**Background**
A toy brand that sells online needs a walking dragon robot for children aged 3 and up. Its product page shows a short video, so the dragon has to look alive. Most returns in this class are toys that arrive broken, or that break when a child holds or bends a moving limb.

**Goals**
- It walks forward on two hind legs over hard floors at 25 mm/s or more, without tipping.
- Wings, tail and arms move as it walks. It roars, and its eyes and chest light up.
- It runs 3 hours on two AA cells (IEC R6, 3 V) and draws 1.35 W while walking.
- A limb that is held or forced, with the power on or off, leaves the toy working.

**Constraints**
- Volume: 100,000 a year.
- Mass: 400 g with cells.
- Space in use: 260 mm high and 250 mm wide at every point of its movement.
- Packed: the toy fits a space of 420 x 260 x 140 mm. Anything left for the parent to do needs no tools.
- EN 71-1: a 110 N push on the back, a 90 N pull on any part that can be gripped, and drops from 850 mm. Gaps between moving parts stay under 5 mm or over 12 mm.
- EN 62115: the cells are reached only with a tool.
- The maker is a toy moulder with hand assembly. Moulds with side slides are to be few, and no step on the line may call for adjustment.

---

## What the brief asks of the mechanism

The hard cases come from the child, not from walking.

- **Push:** 110 N on the back is 55 N a leg.
- **Pull:** 90 N on the tail goes through its pivot.
- **Held leg:** the motor keeps pushing.
- **Forced wing or tail:** the load comes back into the drive.

Walking is light work. I take rolling drag as 15% of a 4.5 N weight, or 0.7 N.

## Walking without lifting a foot

| Choice | Option | At the brief's limits | Result |
|---|---|---|---|
| Gait | Lift each foot in turn | Foot centres are 84 mm apart, so the centre of mass must shift over 36 mm sideways at each step | Tips |
| | Driven wheels, still legs | Fast enough, but the legs don't walk | Fails the goal |
| | Both feet down, one-way rollers | Four points of support at all times | **Chosen** |
| Drive | Second motor for the upper limbs | 0.3 A more on 0.45 A: 2.25 W | Over 1.35 W |
| | One motor and one crankshaft | 0.45 A x 3 V = 1.35 W | **Chosen** |
| Limb protection | One clutch for all | At an eccentric's dead centre a forced limb puts no torque on the clutch | Limb and rod take the full load |
| | Clutch, and a release for wings, tail and arms | These give at any crank angle; the legs rely on the clutch | **Chosen** |
| Wings | Fixed | 126 mm span with the wings up, 223 mm with them down, against 140 mm of packing | Fits only if each toy is stopped with its wings up |
| | Plugged in by hand | 117 mm over the feet | **Chosen** |

Each leg hangs on a hip post 85 mm above the floor. A crank pin with 3 mm throw runs in a slot 19 mm above the hip, so the leg swings asin(3/19) = 9°. The ankle is 73 mm below the hip, which gives a stroke of 2 x 73 x sin 9° = 23 mm. The cranks stand half a turn apart. The foot that moves back is held by a ratchet in its front roller, and the other foot rolls forward. I allow 3 mm a stroke for ratchet and play, which leaves 40 mm a turn.

Hip and ankle pivots alone would let the body pitch. A link in each leg, 13 mm behind the pivots, completes a parallelogram that keeps the body level. A 110 N push 25 mm behind the hips loads each link with 110 x 25 / 2 / 12.5 = 110 N at the end of the swing. Its cross section buckles at about 320 N (π² x 2750 x 63 / 73²).

The hip post is 11 mm across and hollow. A push 20 mm ahead of the hips puts 55 x (1 + 20/12.5) = 143 N on it, and 143 N x 6.5 mm / 114 mm³ = 8 MPa at its root. A forced leg asks more of it, as the check below shows.

## One motor for seven moving limbs

A 130-size motor turns at 10,000 rpm with 1 mN m. Four stages (28/8, 40/10, 44/10, 34/10) give 209:1, or 48 rpm at the crank; I count on 45 rpm. With 87% a stage, the crank gets 1 x 209 x 0.57 = 120 mN m.

- **Legs:** 0.7 N x 73/19 x 3 mm = 8 mN m.
- **Wings:** about 9 mN m each at the pivot, so 9/14 x 3.6 x 2 = 5 mN m at the crank.
- **Tail and arms:** the tail turns about an upright axis and lifts no weight. The arms need about 5 mN m at their shaft.

That leaves ample torque for friction and carpet edges. The last mesh has module 0.7 and the other spur meshes 0.5, because at 0.2 N m its teeth carry 0.2/0.0119 = 17 N.

Crankshaft and arm shaft are 3 mm hexagon wire. The flats time cranks, eccentrics and arms, so nothing is adjusted. The assembler still has to choose the right one of six positions.

## Limbs that give when a child forces them

- **Held leg:** a toothed clutch beside the last gear slips at about 0.2 N m. At mid-stroke that is 67 N on a crank pin, or 67 x 3.5 / 32 = 7 MPa in the 7 mm hollow pin.
- **Wings and tail:** the lever of each is a torsion spring of 1.2 mm wire, 0.26 N m a radian. Forced by 41°, it puts 0.186/0.014 = 13 N on the drive, then springs back. Under a wing's weight it sags 2°.
- **Arms:** the slit hub of their lever clicks to the next flat at about 0.05 N m.
- **Crest:** it stands out far behind the head, so it is soft.

The wings swing 30° in all. The toy is 232 mm high at their steepest and 223 mm wide at their flattest.

The tail's root flares inside the rump, because a straight root would open a finger gap on one side as it swings.

## Pieces, materials and what moulding asks

At 100,000 a year nearly every piece is injection moulded. Shells split at a seam, with the skin in the cavity and ribs and bosses on the core. Only the wing sockets, sole, tail pivot, crest and tongue need slides.

| Pieces | Material | Process and shape |
|---|---|---|
| Torso, head, tail, legs, arms, feet, soles, teeth, wing frames and sockets, gearbox, battery box and door | ABS | Moulded; shell walls 1.6 to 1.8 mm |
| Eyes, discs, spikes, claws, wing webs; chest lens | Tinted ABS; clear ABS | Moulded; bonded or trapped |
| Crest, tongue | Soft PVC | Moulded; keels on pegs of the head |
| Treads | TPE | Moulded; stretched on to the rollers |
| Pinion, second and output gears, spring collar, eccentrics, cranks, arm lever, tail pivot, links, rollers | Acetal | Moulded; gates kept off the teeth |
| Crown and third gears, clutch plate, yoke, push bar, pawls | PA6 | Moulded; every gear mesh pairs acetal with nylon |
| Shafts | Spring steel | Sawn from hard-drawn hexagon wire |
| Foot pins | Steel C10C | Cropped and knurled |
| Clutch, lever and battery springs | Spring steel | Coiled or bent |
| Battery contacts | Stainless 301 | Stamped strip |
| Board | FR4 | Soldered |

Bought parts are the motor with its capacitor, a 23 mm speaker, slide switch, 3 mm LEDs, dowels, gear axles, washers, screws and cells.

## Power, sound and leads

The cells lie in the belly, centred about 26 mm behind the hips, where they offset the weight of head and neck. The centre of mass must stay between front and rear rollers, which are 49.5 mm apart. A resettable 0.75 A fuse guards against a stalled motor, which draws 2.1 A. A step-up converter makes 5 V, because blue LEDs need 3.1 V and tired cells give less. Leads end in keyed plugs on one board, and none crosses a moving joint.

## Building it, and opening it again

1. Build the gearbox with crankshaft, yoke and push bar as one unit.
2. Fill the left torso half: left wing socket, speaker, board, switch, lens, spikes, battery box, left head half, left arm, tail, gearbox, arm lever.
3. Close the right torso half with its wing socket. Funnels in the yoke catch the spring's toe, but the socket must be held from outside meanwhile.
4. Close the head, press on the right arm, and add eyes and cheek discs.
5. Hang the legs, plug in the wings, fit the cells, screw down their door and test. For packing, the wings are released again, and the parent plugs them back in.

The owner opens only the battery door, by one captive screw. A bonded cheek disc hides a head screw, so a faulty toy is replaced, not repaired.

## Check against the brief

- **Speed 25 mm/s:** 40 mm x 0.75 turns/s = 30 mm/s by calculation; grip and tipping to be tested.
- **Movement, sound, light:** movement met by the linkage; sound and light to be tested with the finished board.
- **1.35 W:** not shown. The budget comes to 0.45 A x 3 V = 1.35 W with nothing to spare, so the current has to be measured; if it is higher, lamps or sound must be turned down. **3 hours:** needs 1.35 Ah from the cells; to be tested.
- **400 g:** missed. The estimate is 459 g, 59 g over. The shells must get thinner; how far they can has to be worked out against push and drops. If that doesn't save 59 g, will the buyer accept the rest?
- **Space in use:** met, 232 x 223 mm against 260 x 250 mm.
- **Packed:** met with the wings off, about 372 x 177 x 117 mm in a space of 420 x 260 x 140 mm. The wings lie flat above the tail and snap in by hand.
- **110 N push:** link and hip post hold by calculation; the whole toy to be tested.
- **90 N pull:** missed at the arms, which are held only by a press fit. ABS relaxes in a press fit, and an arm that comes off bares a steel end, so the arms must also lock onto their shaft. How they can without another side slide has to be worked out. The rest is to be tested; its weak spots are the wings' catches and the bonded pieces.
- **Drops:** to be tested.
- **Gaps:** the tail's is estimated at 4.6 mm when a child forces the tail to its stop, close to the limit. The stop is a rib of the hinge, which the tail's root meets 0.8° past the end of its swing. A root 0.6 mm shorter would meet it 2.3° past, with a gap of 5.4 mm. Moulding tolerances and the hinge's play still have to be worked into the 4.6 mm. All gaps to be probed.
- **Cells behind a tool:** met as drawn, by the door's screw. Whether the door stays shut in the drops is to be tested.
- **Forced limbs:** to be tested. A leg forced near its crank's dead centre is not guarded by the clutch. A 90 N pull at the ankle then puts 90 x (1 + 73/19) = 436 N on the hip post, or 436 x 6.5 / 114 = 25 MPa. A 10 mm post would see 31 MPa, too near the 40 MPa or so at which ABS yields. The post's root is drawn as a sharp corner, which raises the stress there, so it must be rounded. The crank pin takes 90 x 73/19 = 346 N, or 346 x 3.5 / 32 = 38 MPa, and acetal yields at about 65 MPa. The crank then leans on its hole in the torso, but the load stands 3.5 mm outside and bends the shaft with 346 x 3.5 / 2.8 = 430 MPa. C10C would stay bent, so the shafts are of hard-drawn spring steel, which yields above 1000 MPa.
- **Few slides, no adjustment:** met, with six sliding moulds. The pawls must stay dry, as grease would hold them off the ratchet.
- **100,000 a year:** the processes suit it; not costed.

## Open points

The model below still lacks these changes.

- **Holds up its release:** locked arms, and rounded roots on the hip posts.
- **Holds it up unless the buyer accepts the weight:** thinner shells.

design.py (build123d, millimetres) builds the pieces and their assembly, and ends with product, the parts list, where each made piece names the folder of its shop programs. Its other words: bodies: what moves as one, the first standing still; joins: how the copies of a body hold; joints: a tree, each at 0 in the pose drawn; flexible: thin and springy; loops: pins that close a linkage; couples: gears, screws, belts and cables; followers: pushed along until they touch; rolls: how it runs on the floor; springs: their two ends; cables: drawn only; order: each copy with the way it comes from, and how far; show: about six seconds of the product at work; set: formed after fitting; along: threaded on before the wire is fixed; yearly: how many are made in a year; spec: the ratings, loads, sizes and flows of such a product; drives: what moves each axis. Part 1 of 4:

FILE: design.py
"""Walking dragon robot: one motor swings the legs, wings, arms and tail. It faces -y; +x is its left."""

import math
from functools import cache

from build123d import *


X, Y, Z = [1, 0, 0], [0, 1, 0], [0, 0, 1]
SIDE, FLOOR, END = Plane.YZ, Plane.XY, Plane.XZ  # outlines are (y, z) with depth along x, (x, y) along z, or (x, z) along -y
# An outline's corner is (u, v), or (u, v, s) where it is rounded over s to each side.

# Shells and their screws
WALL, THIN = 1.8, 1.6
DRAFT, RIB_DRAFT = 3, 0.6
RUN, END_PLAY, LEAD, BLIND_LEAD = 0.1, 0.2, 0.3, 0.6  # play a side and along a shaft, and the chamfers that lead in
RELIEF, LINE_DEPTH, LINE_WIDTH = 0.7, 0.4, 0.7
SCREW_D, SCREW_L, SCREW_HEAD = 2.6, 8, 4.9
BOSS_D, PILOT_D, WELL_D, HEAD_ROOM, SCREW_HOLE, SEAT, NEST = 5.2, 2.1, 8, 5.4, 2.9, 2, 0.8

# Axes
HIP = (0, 85)
CRANK = (0, 104)
ANKLE = (1, 12)
SHOULDER = (-52.5, 95.5)
TAIL_Y = 55.5
LEG_X = 42  # seam of each leg, middle of each foot
CRANK_THROW, CAM_THROW = 3, 3.6
LINK_OFFSET = (13, 2)  # the levelling link's eyes, from hip and ankle
CRANK_ANGLE = 30  # the left crank pin, forward of upright: the left foot is behind
WING_TILT, WING_LEAN = 11, 33
WING_PIVOT = (18.5, -20, 24.5)  # from the crankshaft, square to the slope of the back
SPRING_LEVER, ARM_LEVER = 14, 20.7
LEVER_WIRE, LEVER_COIL, LEVER_TURNS, LEVER_SPAN = 1.2, 6, 3, 7  # the lever spring of each wing and the tail: wire, mean diameter, whole turns, leg to leg
LEVER_ANCHOR, LEVER_BEND, LEVER_TOE = 9, 2.4, 3.6
PIVOT_D, PIVOT_L = 4, 30  # the dowel that each wing and the tail turns on
WING_FRAME = Pos(0, *CRANK) * Rot(-WING_TILT, 0, 0)
WING_SIDE = Plane(WING_FRAME * SIDE.location)

# Hull rows: keel (y, z), ridge (y, z), then four corners as (half width, distance): two up from the keel, two down from the ridge
TORSO_ROWS = [
    (-128, 139, -121, 163, 5, 1.2, 9.5, 4, 10, 7, 6, 1.5),
    (-113, 135.5, -101, 162.5, 6, 1.8, 12, 4.5, 12.8, 8.5, 7, 1.8),
    (-99, 128, -82, 158.5, 7, 2.3, 14.5, 5.5, 15.5, 10, 8, 2),
    (-86, 119, -63, 153.8, 8.5, 2.7, 17, 5.8, 18.5, 12.5, 9.5, 2.2),
    (-73.5, 104.5, -45, 148.8, 10, 2.7, 20.5, 6.3, 22.5, 14, 13.5, 2.4),
    (-66, 91.5, -31, 146, 15, 2.3, 25.5, 11.5, 27.5, 16.5, 18.5, 2.6),
    (-50, 78, -20, 145, 17, 3, 28, 13, 30.5, 18, 21, 3),
    (-26, 64, -7, 143, 19, 3.5, 30.5, 20, 33, 19.5, 22, 3.8),
    (-2, 58.5, 9, 138.5, 21, 3.5, 32.5, 16, 34, 19, 21.5, 4.5),
    (22, 55, 29, 129.5, 21, 3.5, 31.5, 14, 32.5, 18, 20, 5),
    (46, 52.5, 48, 117.5, 19, 3.5, 27.5, 14, 28, 17, 17, 4.5),
    (74, 50, 74, 96.5, 15, 3, 22, 13, 22.5, 14, 13.5, 3.5)]
TORSO_ROUND = (0.5, 0.07, 0.06, 0.25)
RUMP_Y = 70.4
TORSO_ENDS = [(-124, 40), (RUMP_Y, 40), (RUMP_Y, 175), (-118, 175), (-122, 130)]
RUMP_OPENING = [(0, 53.2), (14, 55.5, 4), (19.6, 65, 4), (19.6, 84, 4), (13, 93.8, 4), (0, 95.2)]  # (x, z): no finger fits between it and the tail
SOUND_HOLES = [(-70, 138.5), (-62.5, 137), (-76, 133.5), (-68, 134), (-78.5, 125.5), (-73, 126.5), (-67, 128),
               (-61, 129), (-56, 130), (-65.5, 122), (-55.5, 121.5), (-72.5, 119)]
SOUND_HOLE_D = 2.6
THROAT_RIBS = [(-96, 132.5), (-92, 130), (-88, 127.3), (-84.5, 124), (-81, 120.5), (-77.5, 117), (-74.5, 113.5)]  # y, and the height at which each ends
BELLY_RIBS = [(-44, 92), (-37, 89), (-30, 85.5), (-23, 82), (-16, 78)]
TORSO_PLATES = [
    [(-70.3, 97), (-70, 110), (-56, 129), (-46, 133), (-48, 120), (-63.5, 105), (-66, 97)],  # collar
    [(-45, 135, 1), (-36, 150), (-30, 150), (-28, 127, 1), (-31, 114, 2), (-37, 111, 3), (-46.5, 120, 1)],  # shoulder plate
    [(12, 131), (18, 140), (31, 133), (28, 117), (14, 121)],  # back plates
    [(31, 116), (34, 131), (48, 122), (42, 108)],
    [(45, 106), (51, 120), (64, 110), (58, 99)]]
TORSO_LINES = [[(-88.5, 127.5), (-76.5, 143.5), (-80, 152)], [(-72, 156), (-70, 144), (-47, 136.5)],
               [(-13.5, 128), (-13, 122), (-13.5, 107), (-17, 96), (-22.5, 89)],
               [(-56, 96), (-27, 86), (-8, 75)], [(-69, 98.5), (-62, 96), (-60, 91)], [(-11, 123), (8, 119), (26, 112)]]
NECK_STUD, BACK_DIMPLE = (-86.5, 137), (-37.5, 140)
BACK_SPIKES = [[(-78, 155), (-66, 161.5, 4), (-60.5, 161, 1.5), (-59.5, 150)], [(-58.5, 150), (-48, 155.5, 4), (-41.5, 156, 1.5), (-40.5, 145)],
               [(-39.5, 145), (-30, 151, 4), (-23.5, 152.5, 1.5), (-20.5, 142.5)]]
SPIKE_HALF = 2.1
LENS_AT, LENS_SLOPE, LENS_HALF, LENS_LENGTH = (-62.5, 88), 43, 7, 13
LENS_DEPTH, LENS_FLANGE, LENS_SOCKET, LED_SEAT = 3.4, 1.2, 2.6, 9.5
TORSO_SCREWS = [(-86.5, 137, 0, 17), (-43, 139, 4, 22), (-42, 83, 6, 27), (22, 122, 8, 31), (47, 108, 5, 27), (44, 79.6, 10, 31)]  # y, z, x of the joint, x of the wall
HIP_POST, HIP_FACE, HIP_END, HIP_RIB_Y, LINK_PIN = 11, 36.2, 49, 6.1, 7.6
CRANK_HOLE, CRANK_GUARD = 14.5, 18.5  # the crank bears in this hole when a leg is held; its guard leads it in
SHOULDER_FACE, ARM_PEG = 28.9, 7
TAIL_RIBS, TAIL_RIB_FRONT, TAIL_RIB_BACKS, TAIL_RIB_HALF = (78, 101.2), 49.8, (60.5, 61.5), 1.1

HEAD_ROWS = [
    (-171, 123.5, -171, 159.4, 3.8, 1.2, 5.6, 22, 5, 5, 3.4, 0.6),
    (-167.5, 122.4, -167.5, 160.4, 5.8, 1.3, 8.4, 23, 7.4, 5, 5, 0.6),
    (-163, 121.3, -163, 161.6, 9.2, 1.5, 11.5, 24, 10.5, 5, 7.4, 0.6),
    (-151, 121, -151, 164.2, 12.4, 1.6, 13.9, 25, 12.5, 4, 10, 0.7),
    (-138, 122.7, -138, 167.6, 14.6, 2, 16.2, 23, 14.5, 4, 12, 0.7),
    (-124, 126, -124, 169.8, 16.8, 2.2, 18.8, 20, 16.8, 4, 13, 0.7),
    (-109, 127.2, -109, 169.6, 19, 2.5, 21.5, 19, 19.6, 5, 13.5, 0.7),
    (-95, 127, -95, 167.5, 18.5, 3, 21.8, 19, 20, 6.5, 13, 0.8),
    (-79, 128, -79, 163.5, 16.5, 3, 19.5, 17, 18, 7, 11, 0.8)]
HEAD_ROUND = (0.3, 0.2, 0.1, 0.5)
HEAD_OUTLINE = [(-160, 116), (-166.3, 123, 3), (-166.3, 132, 2), (-170, 144, 2), (-167.5, 157, 4), (-161, 166), (-150, 182),
                (-100, 182), (-82.5, 162, 9), (-86, 145, 8), (-98, 128, 9), (-118, 124, 3), (-126, 108)]
MOUTH = [(-176, 148.3), (-140, 147.2), (-136.5, 150), (-137, 143, 3), (-139.5, 137.5, 2), (-162, 129), (-176, 128.2)]
HEAD_FLANK = Plane((11.2, -165, 148), (0.18, 1, 0), (1, -0.18, 0.1))  # the flat of the cheek, which carries the eye
EYE = [(-164, 155.5, 1.5), (-160, 158.8, 3), (-142, 163.8, 8), (-123, 166, 9), (-110, 162, 5),
       (-104.5, 154.5, 0.6), (-113, 157.5, 3), (-120, 155, 2), (-161, 153.8, 1.5)]
PUPIL, EYE_SEAT, EYE_THICK = (-132.5, 160), 0.6, 1.3
CHEEK, CHEEK_RING, CHEEK_D, CHEEK_SEAT, CHEEK_TOP = (-112, 145), 19, 14, 21.3, 22.6
HEAD_LINES = [[(-136, 149.8), (-121.5, 147)], [(-122, 143.5), (-135.5, 137), (-150, 131), (-163, 126.5)], [(-119, 137.5), (-126, 129)]]
NOSTRIL, SNOUT_CREASE = [(-166, 154.3), (-163.8, 157.8)], [(-164.6, 153.6), (-165.4, 147)]
JAW_LINE, SCALE_PITCH = ((-160, 121), (-122, 128.2)), 4.4
HEAD_SCREWS = [(*CHEEK, 0, 21), (-137, 129.6, 3, 16), (-150, 157.6, 3, 13)]
CREST_ROWS = [(-163, 2.5, 162.8), (-158, 6.5, 165.2), (-149, 9.5, 168.8), (-137, 11.5, 173), (-124, 12.5, 175.5), (-106, 13, 176.6),
              (-88, 12, 177.3), (-70, 9.5, 176.6), (-53, 7, 174), (-40, 5, 171.6), (-33, 3.8, 171), (-28, 2, 168)]  # y, half width, top
CREST_BASE = [(-175, 159.6), (-163, 161.8), (-151, 164.4), (-138, 167.8), (-131, 169.2), (-124, 169.9), (-109, 169.8), (-102, 169), (-95, 167.7),
              (-84, 167.4), (-72, 168.4), (-55, 167.4), (-40, 166.3), (-28, 166), (-10, 166)]
CREST_PANEL, CREST_KNOB = [(0, -126), (3.2, -118, 2), (3.2, -106, 2), (0, -99)], (-33.5, 8.6, 5.6)  # a raised panel on the crown; the knob's y, length and width
CREST_KEELS, KEEL_LONG, KEEL_THICK, KEEL_DROP, KEEL_PEG = (-140, -125), 8.6, 2.6, 4.8, 3.6  # pegs of the head pass through keels under crest and tongue
TONGUE_KEEL = -0.4

TAIL_ROWS = [
    (64, 57, 64, 94, 16.5, 2, 22.5, 10, 23, 11, 15, 2.4),  # the root flares inside the rump
    (74, 53.8, 74, 93.2, 8.2, 2, 13.7, 9.8, 14.4, 11.5, 7.6, 2.2),  # the waist clears the rump at the ends of the swing
    (87, 47.7, 87, 88.5, 9, 2, 16.5, 11, 17, 13, 8, 2.4),
    (108, 48.3, 108, 81.5, 7.5, 2, 13.8, 10, 14, 11, 6.5, 2),
    (132, 52, 132, 76, 5.5, 1.5, 10.3, 7, 10.5, 8, 5, 1.5),
    (153, 57.5, 153, 74.7, 4.2, 1.1, 7.6, 5, 7.8, 6, 3.8, 1.1),
    (175, 66.8, 175, 78, 2.8, 0.8, 4.9, 3.3, 5, 3.8, 2.6, 0.8),
    (192, 74, 192, 82, 2, 0.6, 3.3, 2.4, 3.3, 2.6, 1.9, 0.6),
    (206, 80, 206, 85, 1.3, 0.4, 2.1, 1.6, 2.1, 1.7, 1.3, 0.4)]
TAIL_ROUND = (0.5, 0.12, 0.35, 0.5)
TAIL_ROOT, TAIL_ROOT_HALF = 66, 18.9  # the root meets the hinge's lower rib just past the end of the swing, which stops a tail that is forced
TAIL_OUTLINE = [(TAIL_ROOT, 40), (190, 40), (199, 74, 2), (203.5, 81.5, 2.5), (196, 90), (190, 105), (TAIL_ROOT, 105)]
TAIL_HOLLOW_TO = 181
TAIL_BANDS = [[(76, 95), (84, 92), (95, 74, 4), (89, 67, 3), (78, 72, 2)], [(94, 87), (110, 84), (123, 65, 2), (104, 61, 1), (105.5, 72, 2)],
              [(126, 78), (140, 77), (150, 64, 2), (135, 59.5, 1), (135.5, 66.5, 2)],
              [(148, 77), (162, 78), (173, 70.5, 1.5), (160, 64.5, 1), (159.5, 68.5, 1.5)]]
TAIL_STUDS = [(88.5, 73.5, 16.6, 8), (113, 66.5, 13.2, 8), (142, 64.5, 9, 6.5)]  # y, z, x, diameter
TAIL_SPIKES = [[(76, 90), (84, 94.5, 3), (90, 94, 1.5), (93, 84)], [(101, 81), (109, 85, 3), (117, 85, 1.5), (123, 75)],
               [(133, 73), (139, 79, 2), (144, 79.5, 1.5), (149, 72)],
               [(150, 72), (155, 79.5, 2), (160, 80.3, 1.5), (163.5, 73)], [(164.5, 73.5), (166, 82.5, 2), (171, 83, 2), (178, 76.2)]]
TAIL_DOWEL, BLADE = (162, 67), 3.8
TAIL_SCREWS = [(74, 80, -BLADE / 2, 15), (128, 63, 0, 11)]

# Legs, with depths from the seam
LEG_OUTLINE = [(1, 115, 11), (-18, 108.5, 10), (-23.5, 92, 8), (-23, 66, 8), (-19, 48, 5), (-7.5, 24, 4), (8, 22.5, 3),
               (28, 22, 3), (28, 42, 6), (20, 60, 4), (28, 78, 9), (26.5, 97, 9), (16, 110.5, 9)]
SHIN_OUTLINE = [(-17, 54, 4), (-6.5, 25.5, 3), (8, 23.6, 2), (26, 23.2, 3), (25.5, 43, 5), (15, 58, 5)]
HEEL_OUTLINE = [(14, 34, 3), (15, 20, 2), (21, 13, 3), (22, 4.6, 1), (44, 7.9, 1.5), (42.5, 12, 1.5), (47, 19, 3), (42.5, 28, 4), (39.5, 35.5, 2)]
SPUR_OUTLINE, SPUR_HALF = [(30.5, 32), (32, 43.5, 1.5), (39.5, 43, 2), (41.5, 28.5), (37, 28.5)], 5
PAD_OUTLINE = [(11.3, 3.8, 1), (26, 5.7, 1), (31, 9, 2), (24, 20, 2), (14, 20.5, 2), (11.3, 13.5, 1)]
BLOCK_OUTLINE, BLOCK_HALF = [(-5, 30), (-5.5, 11, 3), (-2, 7.6, 2), (5, 7.6, 2), (8, 11, 3), (8, 30)], 5.5
LEG_OUT, LEG_IN, SHIN_IN, HEEL_HALF, PAD_OUT = 10.6, 5.5, 8.6, 10, 11.8
LEG_PLATES = [
    [(-21.5, 99.5), (-19, 104.5, 3), (-8, 110.5, 7), (5, 110, 6), (14, 103, 1), (2, 104.5, 5), (-8, 103, 5), (-16, 98)],
    [(-26, 79), (-11, 77, 2), (-6, 72, 2), (-6, 67.5), (10.5, 60), (5.5, 52.5), (-10.5, 61, 6), (-20, 70.5), (-26, 71)],
    [(10, 40.5), (12, 31.5, 3), (8, 25), (-7.5, 33.5), (3, 33.5, 4)]]
LEG_BUMPS = [[(0, 52.5, 4), (7, 48.5, 3), (8.5, 40.5, 4), (2, 35, 4), (-9, 35, 3), (-12, 41, 3), (-8, 48, 4)],
             [(9, 48, 5), (19, 46, 5), (19.5, 57, 5), (11.5, 59, 4)]]
HEEL_TRUSS = [[(21, 41), (18.5, 35), (26.5, 31.5)], [(24, 28), (33, 24.5), (25.5, 22.5)], [(29, 31.5), (37.5, 32.5), (36, 26.5)]]
SHIN_STUDS = [((3, 31.5), 10, 1), ((14, 38), 15, 0.6), ((15, 37), 7, 1.4)]  # place, diameter, height
LEG_LINES = [[(-22, 47.5), (-12, 46)], [(-14, 32), (-5, 30.5)]]
KNEE_PLATES = [([(-28, 82), (-21, 82), (-20, 62), (-28, 62)], 0.6), ([(-28, 59), (-19.2, 58), (-16.6, 49), (-28, 48.5)], 1.3)]  # on the inner shell, and how far they stand out
SHIN_LINES = [[(-21, 43), (-14.5, 42)], [(-14, 32), (-8, 31)]]
PAD_STUDS, HEEL_FLANGE = [((16, 8), 4.6), ((14.6, 17.2), 2.4), ((18, 17.2), 2.4), ((21.4, 16.6), 2.4)], [(22.6, 5.3, 0.5), (42.4, 8.3, 0.5), (41.6, 10.4, 0.5), (22.4, 7.6, 0.5)]
HIP_RING, HIP_DISC, HIP_SEAT, HIP_TOP = 30, 23.4, 11, 13
HIP_HUB, HIP_COLLAR_X = HIP_POST + 3.6, 4
LEG_SCREWS = [(-11.5, 98), (-5, 58), (33, 27)]
CRANK_PIN, PIN_D, PIN_L, PIN_LEAD = 7, 2, 16, 0.1

# Feet, about their middle
ROLLER_R, FRONT_ROLLER_Y, HEEL_ROLLER_Y, ROLLER_HALF = 7, -21.5, 28, 5.55
RATCHET_TEETH, RATCHET_R, RATCHET_ROOT, RATCHET_WIDE = 18, 5.2, 4.2, 2.8
PAWL_AT, PAWL_HUB, PAWL_WIDE = (-10.5, 12.5), 4.6, 2
DRUM_D, TREAD_X, TREAD_WIDE, TREAD_STRETCH = 10.1, -1.75, 7, 0.6
TREAD_ROOM = 1.2  # from the tread, which grows as it is stretched on, to the floor of the sole
FOOT_ANKLE_Z, FOOT_RIM, NOSE_TOP, DECK_TOP = 12.2, 2, 16.4, 19.4
CHEEK_IN, CHEEK_OUT, SOLE_Z, SOLE_TOP = 5.8, 8, 4.6, 6.2
FOOT_SCREWS, EAR_OUT, EAR_HALF = [(10.9, -13.5), (-10.9, -13.5)], 13.4, 3  # each passes through an ear of the sole
TOE_X, FLANK_RIBS = 14, [(-19, 11), (-15.8, 12.5), (-12.6, 14)]  # y and top of the ribs on each flank
SIDE_TOE = [(2, -39.5, -25.5, 2.25), (9, -38.4, -25.7, 2.2), (15, -35, -26, 2.1), (18.4, -32.5, -26.2, 2), (18.6, -30.5, -27.3, 0.9)]  # z, front, back, half width
TOE_NECK, TOE_HEAD, TOE_TANG_TOP = 3, 5.6, 14  # the claw's T-shaped root
TOE_CLAW, TOE_ROOT = [(-44.5, 2, 0.8), (-32.6, 2), (-32.05, 12.5), (-31.6, 21.5, 1), (-36, 21.5, 2), (-42, 12, 6)], -32.5

# Arms
ARM_SEAM, ARM_INNER = 33, 29.2
ARM_GRIP, ARM_PRESS = 12, 5  # on the hexagon shaft: the seat tapers in to a straight end
UPPER_ARM = [(-61.5, 96, 5), (-56, 106, 6), (-43, 105, 7), (-42.5, 90, 6), (-52, 78, 2), (-62, 80, 2)]
FOREARM = [(-58, 87, 1), (-71.5, 87, 1), (-74, 84.5, 1), (-82, 84), (-82, 74.5), (-62, 75.5, 1), (-58, 78)]
WRIST = [(-79.5, 85.3, 0.8), (-84, 85, 0.8), (-83.5, 73, 0.8), (-79, 73.2, 0.8)]
INNER_FINGER = [(-82, 84), (-90, 84.3, 3), (-93.5, 80.5), (-97.5, 82, 2), (-106, 75, 5), (-110, 62, 1.4),
                (-107.2, 60.8, 1.4), (-101.5, 70.3, 4), (-92, 74.3, 2), (-82, 75)]
OUTER_FINGER = [(-82, 83.7), (-91, 84, 3), (-95.5, 79, 2), (-92, 74.6, 1), (-82, 75.2)]
HAND_CLAW, CLAW_X = [(-85, 82.4, 1), (-92.5, 82.4, 2), (-103.5, 74, 6), (-109.3, 59.3, 1.6), (-106, 57.8, 1.6), (-98.6, 68.4, 5), (-90, 75.6, 2), (-85, 76.2, 1)], 42.6
CLAW_TENON, CLAW_TENON_END = [(-92, 77, 0.8), (-86, 77, 0.8), (-86, 81.4, 0.8), (-92, 81.4, 0.8)], 33.2  # it stands in a blind mortise of the hand
CLAW_HALF, CLAW_ROOT, CLAW_TAPER = 2.2, 80, 0.045
ARM_PLATE = [(-58, 101.5), (-51.5, 100.5), (-51.5, 95), (-48.5, 94), (-48.2, 99), (-46, 98), (-47.5, 88.5), (-59, 94.5)]
ELBOW, ELBOW_D = (-56, 79), 8.8

# Wings: (along the pivot, out from it)
WING_OUTLINE = [(-9, 17.2), (-9, 30, 8), (-14.5, 51, 7), (-32, 66.5, 5), (-14, 84.5, 9), (4, 97.5, 11), (26, 108.5, 10), (52, 118.5, 2),
                (49.5, 109.5, 1.5), (16, 93, 14), (-6.5, 76), (0.5, 69), (18.5, 78.5, 9), (41, 86.5, 1.5),
                (39, 79, 1.5), (1.5, 55.5), (5, 45.5), (32, 58.8, 1.5), (31, 52, 1.5), (5, 32.5), (7, 23.5), (30.5, 33.5, 1.5), (30.5, 26.5, 1.5), (13, 17.2)]
WING_WEB = [(-11, 76), (-3, 66), (-2, 54), (2, 31), (4, 21), (10, 21), (29, 30), (27, 39.5, 6), (29.5, 55),
            (30, 66, 7), (37, 83), (38.5, 95, 7), (44.5, 109.5), (14, 95.5, 12)]
WING_HALF, WEB_THICK = 2.2, 1
SPAR_CORE, SPAR_CORE_DEEP = [(-6, 31, 1), (-12, 52.5, 5), (-26, 66.5, 2), (-15, 77.5, 1), (-13.6, 74.6), (-5.8, 64.6, 3), (-4.6, 53.4, 3), (-0.8, 31, 1)], 0.8
TENON_HALF, TENON_END, PRONG, BARB = 8, 6.6, 1.7, 0.85
SOCKET_HALF, SOCKET_LONG, SOCKET_TOP = 5.5, 12, 17
SOCKET_HUB, SOCKET_HUB_L, SOCKET_GAP, PIVOT_RIB, PIVOT_JAW = 3.7, 13, 4.3, 2.2, 1

# Gearbox, all of it
MODULE, LAST_MODULE, BACKLASH, ROOT_ROUND = 0.5, 0.7, 0.04, 0.25  # the roots are rounded over this share of the module
PINION_T, CROWN_T, SMALL_T, SECOND_T, THIRD_T, OUTPUT_T = 8, 28, 10, 40, 44, 34  # 209 to 1
PINION_FORM, SMALL_FORM, WHEEL_FORM = (0.3, 0.85), (0.35, 0.9), (-0.35, 1)  # shift and addendum, in modules
PINION_WIDE, PINION_GAP, PINION_COLLAR, GEAR_RIM, GEAR_HUB, GEAR_POCKET = 3.6, 5, (4.6, 1.6), 2.2, 5.4, 1.3
GATE_PAD, GATE_AT, OUTPUT_GATE_AT = 2.2, 3.5, 5  # a pin gate feeds each wheel on a pad beside its hub
CROWN_D, CROWN_HUB, CROWN_TOOTH_HIGH, CROWN_TOOTH = 16, 4.4, 1.05, [(6.8, 0.42, 1.02), (7.9, 0.24, 1.6)]  # radius, and the tooth's width at tip and foot
CASE_IN, CASE_OUT = 10.2, 11.8
CASE_OUTLINE = [(-28.8, 77, 5), (37.8, 77, 1), (37.8, 96.5, 0.5), (18, 96.5, 1), (18, 118.8, 5), (-6, 118.8, 2), (-10, 117.6, 1),
                (-34.5, 117.6, 1), (-34.5, 111, 2), (-29.1, 103, 3)]
CASE_SCREWS = [(-32.6, 92, 1, 0), (21.7, 101.5, -1, 0)]  # y, z, and the way to the wall
CASE_CLIPS, CLIP_GAP, CLIP_HIGH = [(22, 80), (-19, 80)], 2.1, 2.2  # a clip holds two leads side by side
CASE_POSTS, POST_D, SPIGOT_D = [(-20.5, 104), (28, 90)], 5.4, 3.6
SLIDE_IN, SLIDE_OUT, CAM_D, CAM_FLANGE = 12, 15, 13.5, 20
BAR_X = (SLIDE_IN + SLIDE_OUT) / 2
SHAFT_AF, SHAFT_HALF, HEX_PRESS, PRESS = 3, 34, 0.08, 0.02  # both shafts are hexagonal; a seat is so much under the hexagon, or under a knurled pin's core
CAM_FACE, LEVER_FACE, CRANK_BACK, CRANK_FACE = SLIDE_OUT + 0.25, -SLIDE_OUT - 0.3, 32.5, HIP_FACE - 0.5
AXLE_L, AXLE_BORE, GEAR_BORE, JOURNAL, SLEEVE_D, JOURNAL_PLAY, CROWN_PLAY = 20, 2.15, 2.1, 6, 5.5, 0.15, 0.05
CROWN_X, SECOND_X, THIRD_X, OUTPUT_X = (-8.2, -4.1, -2.7, 1), (-7.7, -4.7, 0.5), (-2.9, 0.1, 6), (1.2, 3.4, 5.6)
CLUTCH_TEETH, CLUTCH_HIGH, SPRING_SEAT, SPRING_D, SPRING_WIRE, SPRING_COILS, SPRING_FREE = 6, 0.8, -7.4, 7.4, 0.9, 4, 11.3
CLUTCH_D, CLUTCH_RING, CLUTCH_FLANK, CLUTCH_FACE, SPRING_FITTED = 15.4, (4.4, 6.9), 45, OUTPUT_X[2] + CLUTCH_HIGH, OUTPUT_X[0] - SPRING_SEAT
SEAT_AF, HUB_D, THRUST_D, CRANK_D, CRANK_HUB_L, GATE_FLAT = SHAFT_AF - HEX_PRESS, 7, 8, 14, 6.8, 0.6
CRANK_HUB_END, SHAFT_SHIFT = CRANK_BACK - CRANK_HUB_L, 0.2  # the crankshaft bottoms in the left crank, and from there each hub butts on the one before
MOTOR_GAP, MOTOR_L = 14.3, 25  # from the crown wheel's axle to the face of a 130-size motor

# Linkage, all of it
BAR_END = TAIL_Y + 3.5
BAR_OUTLINE = [(-57.5, 111, 2), (-57.5, 122, 2), (-47.5, 122, 2), (-33, 109.5, 3), (-10.9, 109.5, 1), (-10.4, 118.2, 2),
               (10.4, 118.2, 2), (10.4, 104, 2), (20, 95.5, 3), (39, 95.5, 1), (42, 97, 1),
               (BAR_END, 97, 1.5), (BAR_END, 90, 1), (42, 90, 2), (37, 84.7, 2), (17, 84.7, 3), (9, 89.8, 2),
               (-10.4, 89.8, 2), (-10.9, 98.5, 1), (-31, 98.5, 3), (-50, 111, 2)]
SMALL_PIN, TOE_SLOT, TAIL_SPRING_Z, KNUCKLE_D = 4.4, LEVER_WIRE + 0.3, 95.5, 7.8
BLADE_OUTLINE = [(63.3, 73, 1), (79, 73, 2), (79, 85, 2), (73, 90.5, 1), (65.6, 90.5)]
LEVER_WIDE, LEVER_HUB, LEVER_HUB_L, JAW_SLIT, JAW_LONG = 7.6, 8.4, 4.4, 1.6, 10.5
LINK_WIDE, LINK_THICK, LINK_RIB, LINK_EYE_HALF = 7, 2.4, 6.6, 3.6

# Electrics, all of it
CELL_X, CELL_Z, CELL_L = 7.6, 65.6, 50.3  # IEC R6 (AA)
BOX_FRONT, BOX_BAY, BOX_END, BOX_HALF, BOX_RIM, BOX_SEAM, BOX_ROOF = -9.5, -2.4, 54, 16.9, 58, 70.5, 73.1
BOX_PEGS, DOOR_SCREW_Y, DOOR_RIB_X, DOOR_RIB_HIGH = (6, 34), -5.3, 14.3, 3.2
CAPTIVE_L, CAPTIVE_NECK, CAPTIVE_NECK_L, CAPTIVE_HOLE = 14, 1.9, 8, 2.3  # the door's screw: its thread can't fall back through the hole
STRIP, CONTACT_HALF, TONGUE_HALF, TONGUE_ROOT, TONGUE_L, TONGUE_ANGLE, TAG_HALF, TAG_L = 0.2, 4.5, 2.2, 1.2, 7.7, 6.6, 1.2, 2.5
CELL_STOP, CELL_BODY, BOX_CLIPS = 2.3, 49.1, (22, -3)  # a coil spring holds each cell's shoulder against lips, which so guard the tongue at its plus pole
COIL_D, COIL_WIRE, COIL_TURNS, COIL_FREE = 4.8, 0.45, 4, 8.5
LED_LEG, CHEST_LEGS, EYE_LEGS = 1.25, 2.5, 8.4  # each leg's distance from the axis, and the lengths they are cropped to
SPEAKER_AT, SPEAKER_D, SPEAKER_X = (-67.5, 128.5), 23, 15
BOARD_AT, BOARD_X, BOARD_SIZE, BOARD_HOLES = (-39.5, 114.5), 16.4, (30, 30), [(-11.4, 11.4), (11.4, -11.4)]
BOARD_PILOT = 7.1  # the least depth of the holes for the board's screws
SWITCH_AT, SWITCH_SLOPE, SWITCH_TRAVEL = (-24.4, 66.5), 21, 3


def slope(degrees):
    return math.tan(math.radians(degrees))


def polar(centre, radius, degrees):
    return (centre[0] + radius * math.cos(math.radians(degrees)), centre[1] + radius * math.sin(math.radians(degrees)))


def box(u0, v0, u1, v1, s=0):
    return [(u0, v0, s), (u1, v0, s), (u1, v1, s), (u0, v1, s)]


def symmetric(half):
    return [*half, *((-p[0], *p[1:]) for p in reversed(half) if p[0])]


def symmetric_about(v, half):
    return [*((u, v + h) for u, h in half), *((u, v - h) for u, h in reversed(half))]


def ring(corners, height=0, inset=0, plane=SIDE, rise=0):
    """The corners in space, moved in by inset; rise tips them along v."""
    flat = [Vector(c[0], c[1]) for c in corners]
    ways = [b - a for a, b in zip(flat, flat[1:] + flat[:1])]
    hand = math.copysign(1, sum(p.cross(w).Z for p, w in zip(flat, ways)))
    inward = [Vector(-w.Y, w.X).normalized() * hand for w in ways]
    moved = [p + (inward[k - 1] + inward[k]) * (inset / (1 + inward[k - 1].dot(inward[k]))) for k, p in enumerate(flat)]
    return [plane.origin + plane.x_dir * p.X + plane.y_dir * p.Y + plane.z_dir * (height + rise * p.Y) for p in moved]


def rounding(corners):
    """For each corner, the shares of the side before and the side after that its rounding takes."""
    share = lambda c, other: 0 if len(c) < 3 else 0.5 if c[2] > 0.42 * math.dist(c[:2], other[:2]) else c[2] / math.dist(c[:2], other[:2])
    return [(share(c, corners[k - 1]), share(c, corners[(k + 1) % len(corners)])) for k, c in enumerate(corners)]


def curves(points, shares):
    """The poles of each side and each rounded corner of a ring."""
    poles = []
    for k, b in enumerate(points):
        a, c, (before, after), next_before = points[k - 1], points[(k + 1) % len(points)], shares[k], shares[(k + 1) % len(points)][0]
        if after:
            poles.append([b + (a - b) * before, b, b + (c - b) * after])
        if after + next_before < 0.999:
            poles.append([b + (c - b) * after, c + (b - c) * next_before])
    return poles


def flat_face(poles):
    return Face(Wire([Edge.make_line(*p) if len(p) == 2 else Edge.make_bezier(*p) for p in poles]))


def outline(corners):
    """The face that an outline with rounded corners bounds, for a sketch."""
    face = flat_face(curves(ring(corners, plane=FLOOR), rounding(corners)))
    return face if face.normal_at().Z > 0 else -face


def lofted(spans, shares):
    """A solid whose spans each run from their first ring to their last, steered by the rings between."""
    spans = [[curves(r, shares) for r in span] for span in spans]
    faces = [flat_face(spans[0][0]), flat_face(spans[-1][-1])]
    for net in (net for span in spans for net in zip(*span)):
        straight = len(net) == len(net[0]) == 2
        faces.append(Face(Wire.make_polygon([*net[0], *reversed(net[1])])) if straight else Face.make_bezier_surface(net))
    return Solid(Shell(faces))


def flowing(rings):
    """Spans through the rings, on curves that never overshoot them."""
    steps = [sum((q - p).length for p, q in zip(a, b)) for a, b in zip(rings, rings[1:])]
    rates = [[(q - p) / h for p, q in zip(a, b)] for a, b, h in zip(rings, rings[1:], steps)]
    mean = lambda p, q: Vector(*(2 * u * v / (u + v) if u * v > 0 else 0 for u, v in zip(p, q)))
    ways = [rates[0], *([mean(p, q) for p, q in zip(a, b)] for a, b in zip(rates, rates[1:])), rates[-1]]
    return [[a, [p + w * (h / 3) for p, w in zip(a, ways[k])], [p - w * (h / 3) for p, w in zip(b, ways[k + 1])], b]
            for k, (a, b, h) in enumerate(zip(rings, rings[1:], steps))]


def plate(corners, start, end, draft=RIB_DRAFT, inset=0, plane=SIDE):
    """The outline at start, drawn to end and narrowing by the draft."""
    if not draft:
        return Solid.extrude(flat_face(curves(ring(corners, start, inset, plane), rounding(corners))), plane.z_dir * (end - start))
    return lofted([[ring(corners, start, inset, plane), ring(corners, end, inset + abs(end - start) * slope(draft), plane)]], rounding(corners))


def blade(corners, start, middle, end, draft=RIB_DRAFT, plane=SIDE):
    """A plate that is drafted both ways from a parting at middle."""
    a, b, c = (ring(corners, h, abs(h - middle) * slope(draft), plane) for h in (start, middle, end))
    return lofted([[a, b], [b, c]], rounding(corners))


def crown(corners, start, end, edge, wall=0, plane=SIDE, rise=0, full=0.75):
    way = math.copysign(1, end - start)
    high, roll = abs(end - start) - wall, max(edge - 0.6 * wall, 0.5 * edge)
    guide = [(0, 0), (full * high, full * high * slope(DRAFT)),
             (high - 0.25 * min(roll, high * (1 - full)), 0.35 * roll + 0.65 * high * slope(DRAFT)), (high, roll + high * slope(DRAFT) / 2)]
    return [ring(corners, start + way * h, wall + i, plane, rise * h / high) for h, i in guide]


def dome(corners, *sizes, **more):
    """A drafted body from start to end whose top rolls in by edge; with wall, the room inside it, open at start."""
    return lofted([crown(corners, *sizes, **more)], rounding(corners))


def pebble(corners, half, edge, middle=0, root=0, taper=0):
    """A dome to each side of a parting. From the height root on, each side loses taper for each millimetre up."""
    spans = [crown(corners, middle, middle - half, edge, full=0.6)[::-1], crown(corners, middle, middle + half, edge, full=0.6)]
    return lofted([[[Vector(middle + (p.X - middle) * (1 - taper * (p.Z - root) / half), p.Y, p.Z) for p in r] for r in span]
                   for span in spans], rounding(corners))


def post(at, d, start, end, draft=RIB_DRAFT, plane=SIDE):
    """A round of diameter d at start, narrowing toward end by the draft."""
    base = Plane(plane.from_local_coords((*at, start)), plane.x_dir, plane.z_dir * math.copysign(1, end - start))
    length = abs(end - start)
    return Solid.make_cone(d / 2, d / 2 - length * slope(draft), length, base) if draft else Solid.make_cylinder(d / 2, length, base)


def annulus(inner, outer, start, end):
    """A drafted ring pocket about the x axis, open at start."""
    return post((0, 0), outer, start, end, DRAFT).cut(post((0, 0), inner, start, end, -DRAFT))


def slot(a, b, width):
    """The outline of a slot between two centres."""
    way = (Vector(*b) - Vector(*a)).normalized() * (width / 2)
    return [(p[0] + s * way.X - t * way.Y, p[1] + s * way.Y + t * way.X, width / 2) for p, s, t in ((a, -1, -1), (b, 1, -1), (b, 1, 1), (a, -1, 1))]


def stroke(path, width=LINE_WIDTH):
    """The outline of a panel line."""
    points = [Vector(*p) for p in path]
    across = [(points[min(k + 1, len(points) - 1)] - points[max(k - 1, 0)]).normalized().cross(Vector(0, 0, width / 2)) for k in range(len(points))]
    return [(p.X, p.Y) for p in [*(p + a for p, a in zip(points, across)), *reversed([p - a for p, a in zip(points, across)])]]


def fang(rows, x=0):
    """A tooth or claw, steered by rows (z, front, back, half width)."""
    return lofted([[ring(box(x - half, front, x + half, back), z, plane=FLOOR) for z, front, back, half in rows]], [(0.5, 0.5)] * 4)


def hull(rows, rounds, inset=0, count=None):
    """The left half of a sculpted body, moved in by inset. It reaches 1 past the seam."""
    nets, rings = [], []
    for by, bz, ty, tz, x0, d0, x1, d1, x2, d2, x3, d3 in rows:
        keel, ridge, out = Vector(0, by, bz), Vector(0, ty, tz), Vector(1, 0, 0)
        up = (ridge - keel).normalized()
        nets.append([keel, keel + up * d0 + out * x0, keel + up * d1 + out * x1, ridge - up * d2 + out * x2, ridge - up * d3 + out * x3, ridge])
    for k, net in enumerate(nets):
        along = Vector(1, 0, 0).cross(net[-1] - net[0]).normalized()
        runs = [b - a for a, b in zip(nets[max(k - 1, 0)], nets[min(k + 1, len(nets) - 1)])]
        sides = [(b - a).normalized() for a, b in zip(net, net[1:])]
        inward = [along.cross(s) for s in sides]
        depth = [inset / abs(s.cross(runs[i] + runs[i + 1]).normalized().dot(n)) for i, (s, n) in enumerate(zip(sides, inward))]
        beside = [(max(i - 1, 0), min(i, 4)) for i in range(len(net))]
        points = [p + (inward[a] * depth[a] + inward[b] * depth[b]) / (1 + inward[a].dot(inward[b])) for p, (a, b) in zip(net, beside)]
        for i in (0, -1):
            points[i] -= sides[i] * ((points[i].X + 1) / sides[i].X)
        rings.append(points)
    return lofted(flowing(rings)[:count], [(0, 0), *((r, r) for r in rounds), (0, 0)])


def near_side():
    """All that lies on the far side of a shell's seam."""
    return Solid.make_box(60, 460, 260, Plane((-60, -220, -30)))


def lead_in(at, d, mouth, way, size=BLIND_LEAD):
    """The chamfer at the mouth of a bore that runs that way along x."""
    return post(at, d + 2 * size, mouth, mouth + way * (size + 0.1), 45)


def peg(at, d, root, tip, draft=RIB_DRAFT):
    """A post whose tip is chamfered."""
    neck = tip - math.copysign(BLIND_LEAD, tip - root)
    return post(at, d, root, neck, draft).fuse(post(at, d - 2 * abs(neck - root) * slope(draft), neck, tip, 45))


def hexagon(af, start, end, draft=0):
    """A hexagon along x, with a corner upward."""
    return plate([polar((0, 0), af / math.sqrt(3), 30 + 60 * k) for k in range(6)], start, end, draft)


def hex_seat(mouth, end, af=SEAT_AF):
    """A seat on the hexagon shaft, with its lead-in."""
    return [hexagon(af, mouth, end), lead_in((0, 0), af, mouth, math.copysign(1, end - mouth))]


def clip(at, start, end, plane=SIDE):
    """Two lugs that hold a pair of leads which run along the plane's u."""
    return [plate(box(at[0] - 1.5, at[1] + s * CLIP_GAP / 2, at[0] + 1.5, at[1] + s * (CLIP_GAP / 2 + 1.2)), start, end, plane=plane) for s in (1, -1)]


def screw_boss(y, z, joint, wall):
    """The boss that a screw cuts its thread in; its tip nests in the other half's well."""
    return post((y, z), BOSS_D, joint, wall + 3, -RIB_DRAFT).cut(post((y, z), PILOT_D, joint, wall + 3))


def screw_well(y, z, joint, wall):
    well = post((y, z), WELL_D, -joint - NEST, wall + 3, -RIB_DRAFT)
    return well.cut(post((y, z), BOSS_D + 0.25, -joint - NEST, -joint, 0), post((y, z), SCREW_HOLE, -joint, -joint + SEAT, 0),
                    lead_in((y, z), BOSS_D + 0.25, -joint - NEST, 1))


def screw_pocket(y, z, joint, wall):
    return post((y, z), HEAD_ROOM, -joint + SEAT, wall + 12, -RIB_DRAFT)


def sleeve(at, bore, start, wall, thick=1.4):
    return post(at, bore + 2 * thick, start, wall, -RIB_DRAFT).cut(post(at, bore, start, wall), lead_in(at, bore, start, 1, thick - 0.8))


def tilted(at, degrees):
    """A side plane at that point, whose u runs downhill toward the tail."""
    return Plane(Pos(0, *at) * Rot(-degrees, 0, 0) * SIDE.location)


# ---------------------------------------------------------------- Torso
LENS_SIDE, SWITCH_SIDE = tilted(LENS_AT, LENS_SLOPE), tilted(SWITCH_AT, SWITCH_SLOPE)
LINK_TOP, LINK_FOOT = [(p[0] + LINK_OFFSET[0], p[1] + LINK_OFFSET[1]) for p in (HIP, ANKLE)]


@cache
def torso_hull(inset):
    return hull(TORSO_ROWS, TORSO_ROUND, inset)


def torso_ends():
    return plate(TORSO_ENDS, 0, 60, DRAFT)


@cache
def torso_core():
    """The middle of the wall, where ribs and bosses end."""
    return (torso_hull(WALL / 2) & torso_ends()).fuse(near_side())


def torso_pockets(left):
    """What is sunk in from outside: the wing's window, the arm's bearing, and the screws on the right."""
    _, v, w = WING_PIVOT
    window = plate(box(v - SOCKET_LONG - 0.4, w - 0.3, v + SOCKET_LONG + 0.4, w + 30), 14.5, 50, -2.2, plane=WING_SIDE)
    return [window, post(SHOULDER, ARM_PEG + 0.35, SHOULDER_FACE + 2, 18, 0.5)] + ([] if left else [screw_pocket(*s) for s in TORSO_SCREWS])


def torso_notches():
    """Openings in the seam for battery box, switch, chest lens and spikes, and the hollows of hip post, link pin and crank guard."""
    battery = plate(box(BOX_FRONT - 1.1, 40, BOX_END + 5.9, BOX_SEAM - 1.3), -1, BOX_HALF + 0.2, DRAFT)
    knob = plate(box(-2.1 - SWITCH_TRAVEL / 2, -6, 2.1 + SWITCH_TRAVEL / 2, 0.5), -1, 1.9, plane=SWITCH_SIDE)
    lens = plate(box(-LENS_LENGTH / 2 - 0.2, -6, LENS_LENGTH / 2 + 0.2, 5), -1, LENS_HALF + 0.15, 8, plane=LENS_SIDE)
    hollows = [post(HIP, HIP_POST - 1, 28, HIP_FACE - 2.8), post(HIP, HIP_POST - 4.4, 28, HIP_END - 9),
               post(LINK_TOP, LINK_PIN - 3.6, 28, LEG_X + 1), post(CRANK, CRANK_HOLE, CRANK_BACK, CRANK_GUARD - 0.5, -0.5)]
    return [battery, knob, lens, *hollows, *(plate(s, -1, SPIKE_HALF + 0.1, inset=-0.12) for s in BACK_SPIKES)]


@cache
def torso_shell():
    with BuildPart() as shell:
        add(torso_hull(0))
        add([torso_hull(-RELIEF) & plate(p, -0.5, 40, 0.5, -0.2) for p in TORSO_PLATES])
        grooves = [plate(stroke([(y, top - 30), (y, top)], 0.5), -2, 40, -0.5) for y, top in THROAT_RIBS + BELLY_RIBS]
        grooves += [plate(stroke(p), -2, 40, 0) for p in TORSO_LINES]
        add([groove.cut(torso_hull(LINE_DEPTH)) for groove in grooves], mode=Mode.SUBTRACT)
        add(plate(slot(BACK_DIMPLE, polar(BACK_DIMPLE, 3, -50), 5), 10, 40, 0).cut(torso_hull(0.2)), mode=Mode.SUBTRACT)
        add(dome(box(NECK_STUD[0] - 3, NECK_STUD[1] - 3, NECK_STUD[0] + 3, NECK_STUD[1] + 3, 3), 15.2, 17.2, 1.5))
        add([post(SHOULDER, ARM_PEG + 4.4, 20, SHOULDER_FACE, DRAFT), post(HIP, HIP_POST + 5, 30, HIP_FACE, DRAFT)])
        add([post(LINK_TOP, LINK_PIN + 2.4, 30, HIP_FACE, DRAFT), post(CRANK, CRANK_HOLE + 3.8, 30, CRANK_FACE, DRAFT)])
        add(torso_ends(), mode=Mode.INTERSECT)
        add(torso_hull(WALL) & plate(box(-140, 30, RUMP_Y - WALL, 185), -1, 60, DRAFT), mode=Mode.SUBTRACT)
        add(plate(symmetric(RUMP_OPENING), 5 - RUMP_Y, -1 - RUMP_Y, 0, plane=END), mode=Mode.SUBTRACT)
    return shell.part


def pivot_seat(s):
    """A rib with a blind seat that one end of the wing's dowel snaps into; a lug of the gearbox then stands behind it."""
    x, v, w = WING_PIVOT
    face, floor, r = v + s * (SOCKET_HUB_L + END_PLAY), v + s * (PIVOT_L / 2 + END_PLAY), PIVOT_D / 2
    rib = plate(box(face, w - 4.6, face + s * PIVOT_RIB, w + 4.6), x - PIVOT_JAW, 36, -0.5, plane=WING_SIDE)
    cap = plate(box(face + s, w - 3.2, floor + s * 1.2, w + 3.2), x - PIVOT_JAW, 36, -0.5, plane=WING_SIDE)
    throat = plate(symmetric_about(w, [(x - PIVOT_JAW - 0.1, r + LEAD), (x - PIVOT_JAW + LEAD, r - RUN), (x, r - RUN)]), s - face, -floor, 0, plane=END)
    return rib.fuse(cap).cut(WING_FRAME * throat, WING_FRAME * post((x, w), PIVOT_D - 3 * PRESS, s - face, -floor, 0, END))


def torso_fittings():
    """Ribs and sleeves that both halves have."""
    mounts = [sleeve(p, SPIGOT_D + 0.15, SLIDE_OUT + 0.45, 36) for p in CASE_POSTS] + [sleeve((y, BOX_SEAM), 3.75, BOX_HALF + 0.2, 36) for y in BOX_PEGS]
    bearings = [plate(box(TAIL_RIB_FRONT, z - TAIL_RIB_HALF, back, z + TAIL_RIB_HALF), 0, 30, -0.5)
                .cut(post((0, TAIL_Y), PIVOT_D + 2 * RUN, z - 2, z + 2, 0, FLOOR)) for z, back in zip(TAIL_RIBS, TAIL_RIB_BACKS)]
    braces = [plate(box(y - 0.55, BOX_SEAM + 2.3, y + 0.55, CRANK[1] - 1), 26.5, 36, -0.5) for y in (HIP_RIB_Y, -HIP_RIB_Y)]  # behind the hip post
    guard = post(CRANK, CRANK_HOLE + 3, CRANK_GUARD, 36, -0.5).cut(lead_in(CRANK, CRANK_HOLE + 0.25, CRANK_GUARD, 1))
    cradle = plate([(7.2, 7), (7.2, -4), (5.7, -4), (5.7, 5.4), (0, 5.4), (-5.7, 5.4), (-5.7, -4), (-7.2, -4), (-7.2, 7)], 0, 30, -0.5, 0.1, SWITCH_SIDE)
    cradle = cradle.cut(plate(box(-4.2, 5, 4.2, 8), -1, 2.9, plane=SWITCH_SIDE)).fuse(plate(box(-0.7, -4, 0.7, 6), 2.9, 30, -0.5, plane=SWITCH_SIDE))
    shelves = [plate(box(s * 3.6, LENS_DEPTH + LENS_FLANGE + 0.1, s * (LENS_LENGTH / 2 + 1), LENS_DEPTH + 2.8), 0, 24, -0.5, 0.02, LENS_SIDE)
               for s in (1, -1)]  # behind the lens's flange
    return [pivot_seat(1), pivot_seat(-1), *mounts, *bearings, *braces, *shelves, guard, cradle, post(SHOULDER, ARM_PEG + 3.4, 20, 27, -RIB_DRAFT)]


def torso_half(left):
    with BuildPart() as half:
        add(torso_shell())
        inside = torso_fittings() + [(screw_boss if left else screw_well)(*s) for s in TORSO_SCREWS]
        y, _, joint, _ = TORSO_SCREWS[-1]  # a web ties the tail's lower rib to the screw post before it
        front, start = (y + BOSS_D / 2 - 0.8, joint + NEST + 0.5) if left else (y + WELL_D / 2 - 1, 0)
        inside.append(plate(box(front, TAIL_RIBS[0] - TAIL_RIB_HALF, TAIL_RIB_FRONT + 1, TAIL_RIBS[0] + TAIL_RIB_HALF), start, 30, -RIB_DRAFT, 0.15))
        if left:  # seats of the speaker and the board
            inside += [screw_boss(BOARD_AT[0] + u, BOARD_AT[1] + v, BOARD_X, 30) for u, v in BOARD_HOLES]
            for angle in (20, 128, 285):
                finger = plate(box(SPEAKER_D / 2 - 1.3, -0.7, SPEAKER_D / 2 + 1.8, 0.7), SPEAKER_X - 2.5, 28, -RIB_DRAFT)
                finger = finger.cut(post((0, 0), SPEAKER_D + 0.3, 0, SPEAKER_X, 0))
                inside.append(Pos(0, *SPEAKER_AT) * Rot(angle, 0, 0) * finger)
        add([rib & torso_core() for rib in inside])
        add([post(HIP, HIP_POST, HIP_FACE - 1, HIP_END, 0.5), peg(LINK_TOP, LINK_PIN, HIP_FACE - 1, LEG_X + 3, 0.5),
             post(LINK_TOP, LINK_PIN + 1, HIP_FACE, HIP_FACE + 0.6, 45)])
        add(torso_pockets(left) + torso_notches(), mode=Mode.SUBTRACT)
        add([post(HIP, PILOT_D, HIP_END, HIP_END - 11), post(CRANK, CRANK_HOLE, CRANK_BACK, 40, 0)], mode=Mode.SUBTRACT)
        add(post(CHEEK, (BOSS_D if left else WELL_D) + 0.6, 2, 20, 0), mode=Mode.SUBTRACT)  # the head's screw post passes through the neck
        if left:
            add([post(p, SOUND_HOLE_D, SPEAKER_X + 0.2, 30, 0) for p in SOUND_HOLES], mode=Mode.SUBTRACT)
            add([post((BOARD_AT[0] + u, BOARD_AT[1] + v), PILOT_D, BOARD_X, BOARD_X + BOARD_PILOT) for u, v in BOARD_HOLES], mode=Mode.SUBTRACT)
        else:
            mirror(about=SIDE, mode=Mode.REPLACE)
    return half.part


def make_left_torso():
    return torso_half(True)


def make_right_torso():
    return torso_half(False)


def spike_strip(spikes, rail):
    with BuildPart() as strip:
        add([pebble(s, SPIKE_HALF, 0.9) for s in spikes])
        add(blade(stroke(rail, 2.4), -1.2, 0, 1.2, 0))  # the rail under the seam
    return strip.part

def make_back_spikes():
    return spike_strip(BACK_SPIKES, [(-76, 153.6), (-60, 149.4), (-41, 144.3), (-24, 141.9)])


def make_chest_lens():
    """The light leaves toward -z."""
    with BuildPart() as lens:
        add(dome(symmetric([(LENS_HALF, -LENS_LENGTH / 2 + 1.3, 1.5), (LENS_HALF, LENS_LENGTH / 2 - 1.3, 1.5),
                            (0, LENS_LENGTH / 2 - 0.1)]) + [(0, 0.1 - LENS_LENGTH / 2)], 0, -4.2, 1.6, plane=FLOOR))
        with BuildSketch():  # flange
            RectangleRounded(2 * LENS_HALF, LENS_LENGTH + 3, 3)
        extrude(amount=LENS_FLANGE)
        add(plate(box(1.9 - LENS_HALF, 2.4 - LENS_LENGTH / 2, LENS_HALF - 1.9, LENS_LENGTH / 2 - 2.4, 1), LENS_FLANGE, -2.6, 6, plane=FLOOR),
            mode=Mode.SUBTRACT)
        add(post((0, 0), 5.2, LENS_SOCKET, -2.8, -1, FLOOR))
        add(post((0, 0), 3.1, LENS_SOCKET, -2.6, 0, FLOOR), mode=Mode.SUBTRACT)  # seat of a 3 mm LED
    return lens.part


# ---------------------------------------------------------------- Head
@cache
def head_body(inset):
    trim = dome(HEAD_OUTLINE, 0, 23.5, 5, inset, full=0.85)
    return hull(HEAD_ROWS, HEAD_ROUND, inset) & trim


@cache
def head_core():
    return head_body(WALL / 2).fuse(near_side())


def on_flank(corners, height):
    """Side-view corners, carried across onto the flat of the cheek."""
    n, o = HEAD_FLANK.z_dir, HEAD_FLANK.origin
    points = [HEAD_FLANK.to_local_coords(Vector(o.X + (height - n.Y * (y - o.Y) - n.Z * (z - o.Z)) / n.X, y, z)) for y, z, *_ in corners]
    return [(p.X, p.Y, *c[2:]) for p, c in zip(points, corners)]


def head_pockets(left):
    eye = plate(EYE, 5, 30, 0, -0.2) & plate(box(-20, -20, 90, 40), -EYE_SEAT, 12, 0, plane=HEAD_FLANK)
    return [eye, plate(MOUTH, -1, 25, -2.2, 0.4)] + ([] if left else [screw_pocket(*s) for s in HEAD_SCREWS])


def crest_eyes():
    return [(y, crest_base(y) - KEEL_DROP) for y in CREST_KEELS]


def keel(y, top, eye):
    """A blade with an eye, which a peg of the head passes through."""
    blade = plate(box(-KEEL_THICK / 2, y - KEEL_LONG / 2, KEEL_THICK / 2, y + KEEL_LONG / 2), top, eye - KEEL_LONG / 2, 0.5, plane=FLOOR)
    nose = plate([(y - KEEL_LONG / 2, eye - KEEL_LONG / 2, 2.5), (y + KEEL_LONG / 2, eye - KEEL_LONG / 2, 2.5), (y + KEEL_LONG / 2, top), (y - KEEL_LONG / 2, top)], -2, 2, 0)
    return (blade & nose).cut(post((y, eye), KEEL_PEG + 2 * RUN, -2, 2, 0))


def keel_holder(at, left):
    """The left half carries the peg and the right its sleeve."""
    return peg(at, KEEL_PEG, 0, -5).fuse(post(at, KEEL_PEG, 0, 20, -0.5)) if left else sleeve(at, KEEL_PEG + RUN, KEEL_THICK / 2 + 0.2, 20, 1.2)


def head_notches():
    neck = hull(TORSO_ROWS, TORSO_ROUND, -0.3, 4) & plate(box(-111, 110, -70, 163.2), -0.5, 30, 1)
    return [neck, *(plate(box(y - KEEL_LONG / 2 - 0.2, z - 1, y + KEEL_LONG / 2 + 0.2, z + 9), -1, KEEL_THICK / 2 + 0.15, 0) for y, z in crest_eyes())]


@cache
def head_shell():
    with BuildPart() as shell:
        add(head_body(0))
        (y0, z0), (y1, z1) = JAW_LINE
        count, scales = round((y1 - y0) / SCALE_PITCH), []
        for row in range(4):
            for k in range(row * 2 - 1 if row else 0, count - (row < 1)):
                t = (k + 0.5 * (row % 2)) / count
                y, z = y0 + t * (y1 - y0), z0 + t * (z1 - z0) + 1.1 + 1.9 * row
                scales.append(plate([(y - 1.8, z - 0.9), (y + 1.9, z - 0.4, 1), (y + 1.9, z + 1.1, 1), (y - 1.8, z + 0.3)], 0, 25, 0))
        add(hull(HEAD_ROWS, HEAD_ROUND, -0.3) & Compound(scales))
        add([plate(stroke(p), 5, 30, 0).cut(hull(HEAD_ROWS, HEAD_ROUND, LINE_DEPTH)) for p in HEAD_LINES], mode=Mode.SUBTRACT)
        add([plate(stroke(p, wide), 4.5, 15, 0).cut(head_body(0.5)) for p, wide in ((NOSTRIL, 0.9), (SNOUT_CREASE, LINE_WIDTH))], mode=Mode.SUBTRACT)
        add(post(CHEEK, CHEEK_RING + 0.8, 17.2, CHEEK_TOP, 9))
        add(post(CHEEK, CHEEK_D + 0.8, CHEEK_SEAT, 25, 0), mode=Mode.SUBTRACT)
        add([head_body(WALL), *head_notches()], mode=Mode.SUBTRACT)
    return shell.part


UPPER_GUM = Pos(0, -153, 147.6) * Rot(180 - 1.75, 0, 0) * Rot(0, 0, 180)  # teeth stand on z = 0, and the snout is at -y
LOWER_GUM = Pos(0, -152, 132.6) * Rot(20.7, 0, 0)
GUM_THICK = 1.4


def head_half(left):
    # The fixed lower jaw is one with the head, and a groove marks its seam
    with BuildPart() as half:
        add(head_shell())
        inside = [(screw_boss if left else screw_well)(*s) for s in HEAD_SCREWS] + [post(PUPIL, 5.6, LED_SEAT, 20, -RIB_DRAFT)]
        inside += [plate(box(u - 1.5, -GUM_THICK - 1.5, u + 1.5, -GUM_THICK - 0.11), 0, 20, -0.5, plane=Plane(LOWER_GUM * SIDE.location)) for u in (-8, 6.5)]
        inside += [plate(box(u - 1.5, GUM_THICK + 0.11, u + 1.5, GUM_THICK + 1.5), 0, 20, -0.5, plane=tilted((-153, 147.6), 1.75)) for u in (-7, 10)]  # ledges for the teeth
        inside += [keel_holder(at, left) for at in (*crest_eyes(), tuple((LOWER_GUM * Pos(0, TONGUE_KEEL, -KEEL_DROP)).position)[1:])]
        inside += [plate(box(y - 0.6, z + KEEL_PEG / 2 + (-0.3 if left else 0.3), y + 0.6, z + 6), KEEL_THICK / 2 + 0.3, 20, -0.5) for y, z in crest_eyes()]
        add([rib & head_core() for rib in inside])
        add(head_pockets(left), mode=Mode.SUBTRACT)
        add([post(PUPIL, 3.2, 9, 22), lead_in(PUPIL, 3.2, LED_SEAT, 1, LEAD if left else BLIND_LEAD)], mode=Mode.SUBTRACT)  # seat of a 3 mm LED
        if not left:
            mirror(about=SIDE, mode=Mode.REPLACE)
    return half.part


def make_left_head():
    return head_half(True)


def make_right_head():
    return head_half(False)


def make_left_eye():
    """A translucent panel in front of its LED, with the rings of the pupil in relief."""
    with BuildPart() as eye:
        add(plate(on_flank(EYE, -EYE_SEAT), 0, EYE_THICK, 14, 0.25, FLOOR))
        with Locations((*on_flank([PUPIL], 0)[0], EYE_THICK)):
            Cylinder(3.6, 0.6)
            Cylinder(2.7, 0.6, mode=Mode.SUBTRACT)
            Cylinder(1.5, 0.6)
    return eye.part


def make_right_eye():
    with BuildPart() as eye:
        add(make_left_eye())
        mirror(about=SIDE, mode=Mode.REPLACE)
    return eye.part


def disc(d, high):
    """A domed cap with a raised rim, hollow below."""
    r = d / 2
    with BuildPart() as cap:
        with BuildSketch(Plane.XZ):
            with BuildLine():
                Polyline((0, high - 1.5), (r - 2.2, 0.8), (r - 2, 0), (r, 0), (r - 0.1, high - 1.2))
                ThreePointArc((r - 0.1, high - 1.2), (r - 0.9, high - 0.5), (r - 1.9, high - 1))
                RadiusArc((r - 1.9, high - 1), (0, high), -((r - 1.9) ** 2 + 1) / 2)
                Line((0, high), (0, high - 1.5))
            make_face()
        revolve(axis=Axis.Z)
    return cap.part


def make_cheek_disc():
    return disc(CHEEK_D, 2.8)


def make_hip_disc():
    with BuildPart() as cap:
        add(disc(HIP_DISC, 3.4))
        with BuildSketch(Plane.XY.offset(2.2)):
            Circle(7)
            Circle(5.8, mode=Mode.SUBTRACT)
            with PolarLocations(3.4, 3):
                Rectangle(5.6, 1)
            Circle(1.8)
        extrude(amount=1.5)
    return cap.part
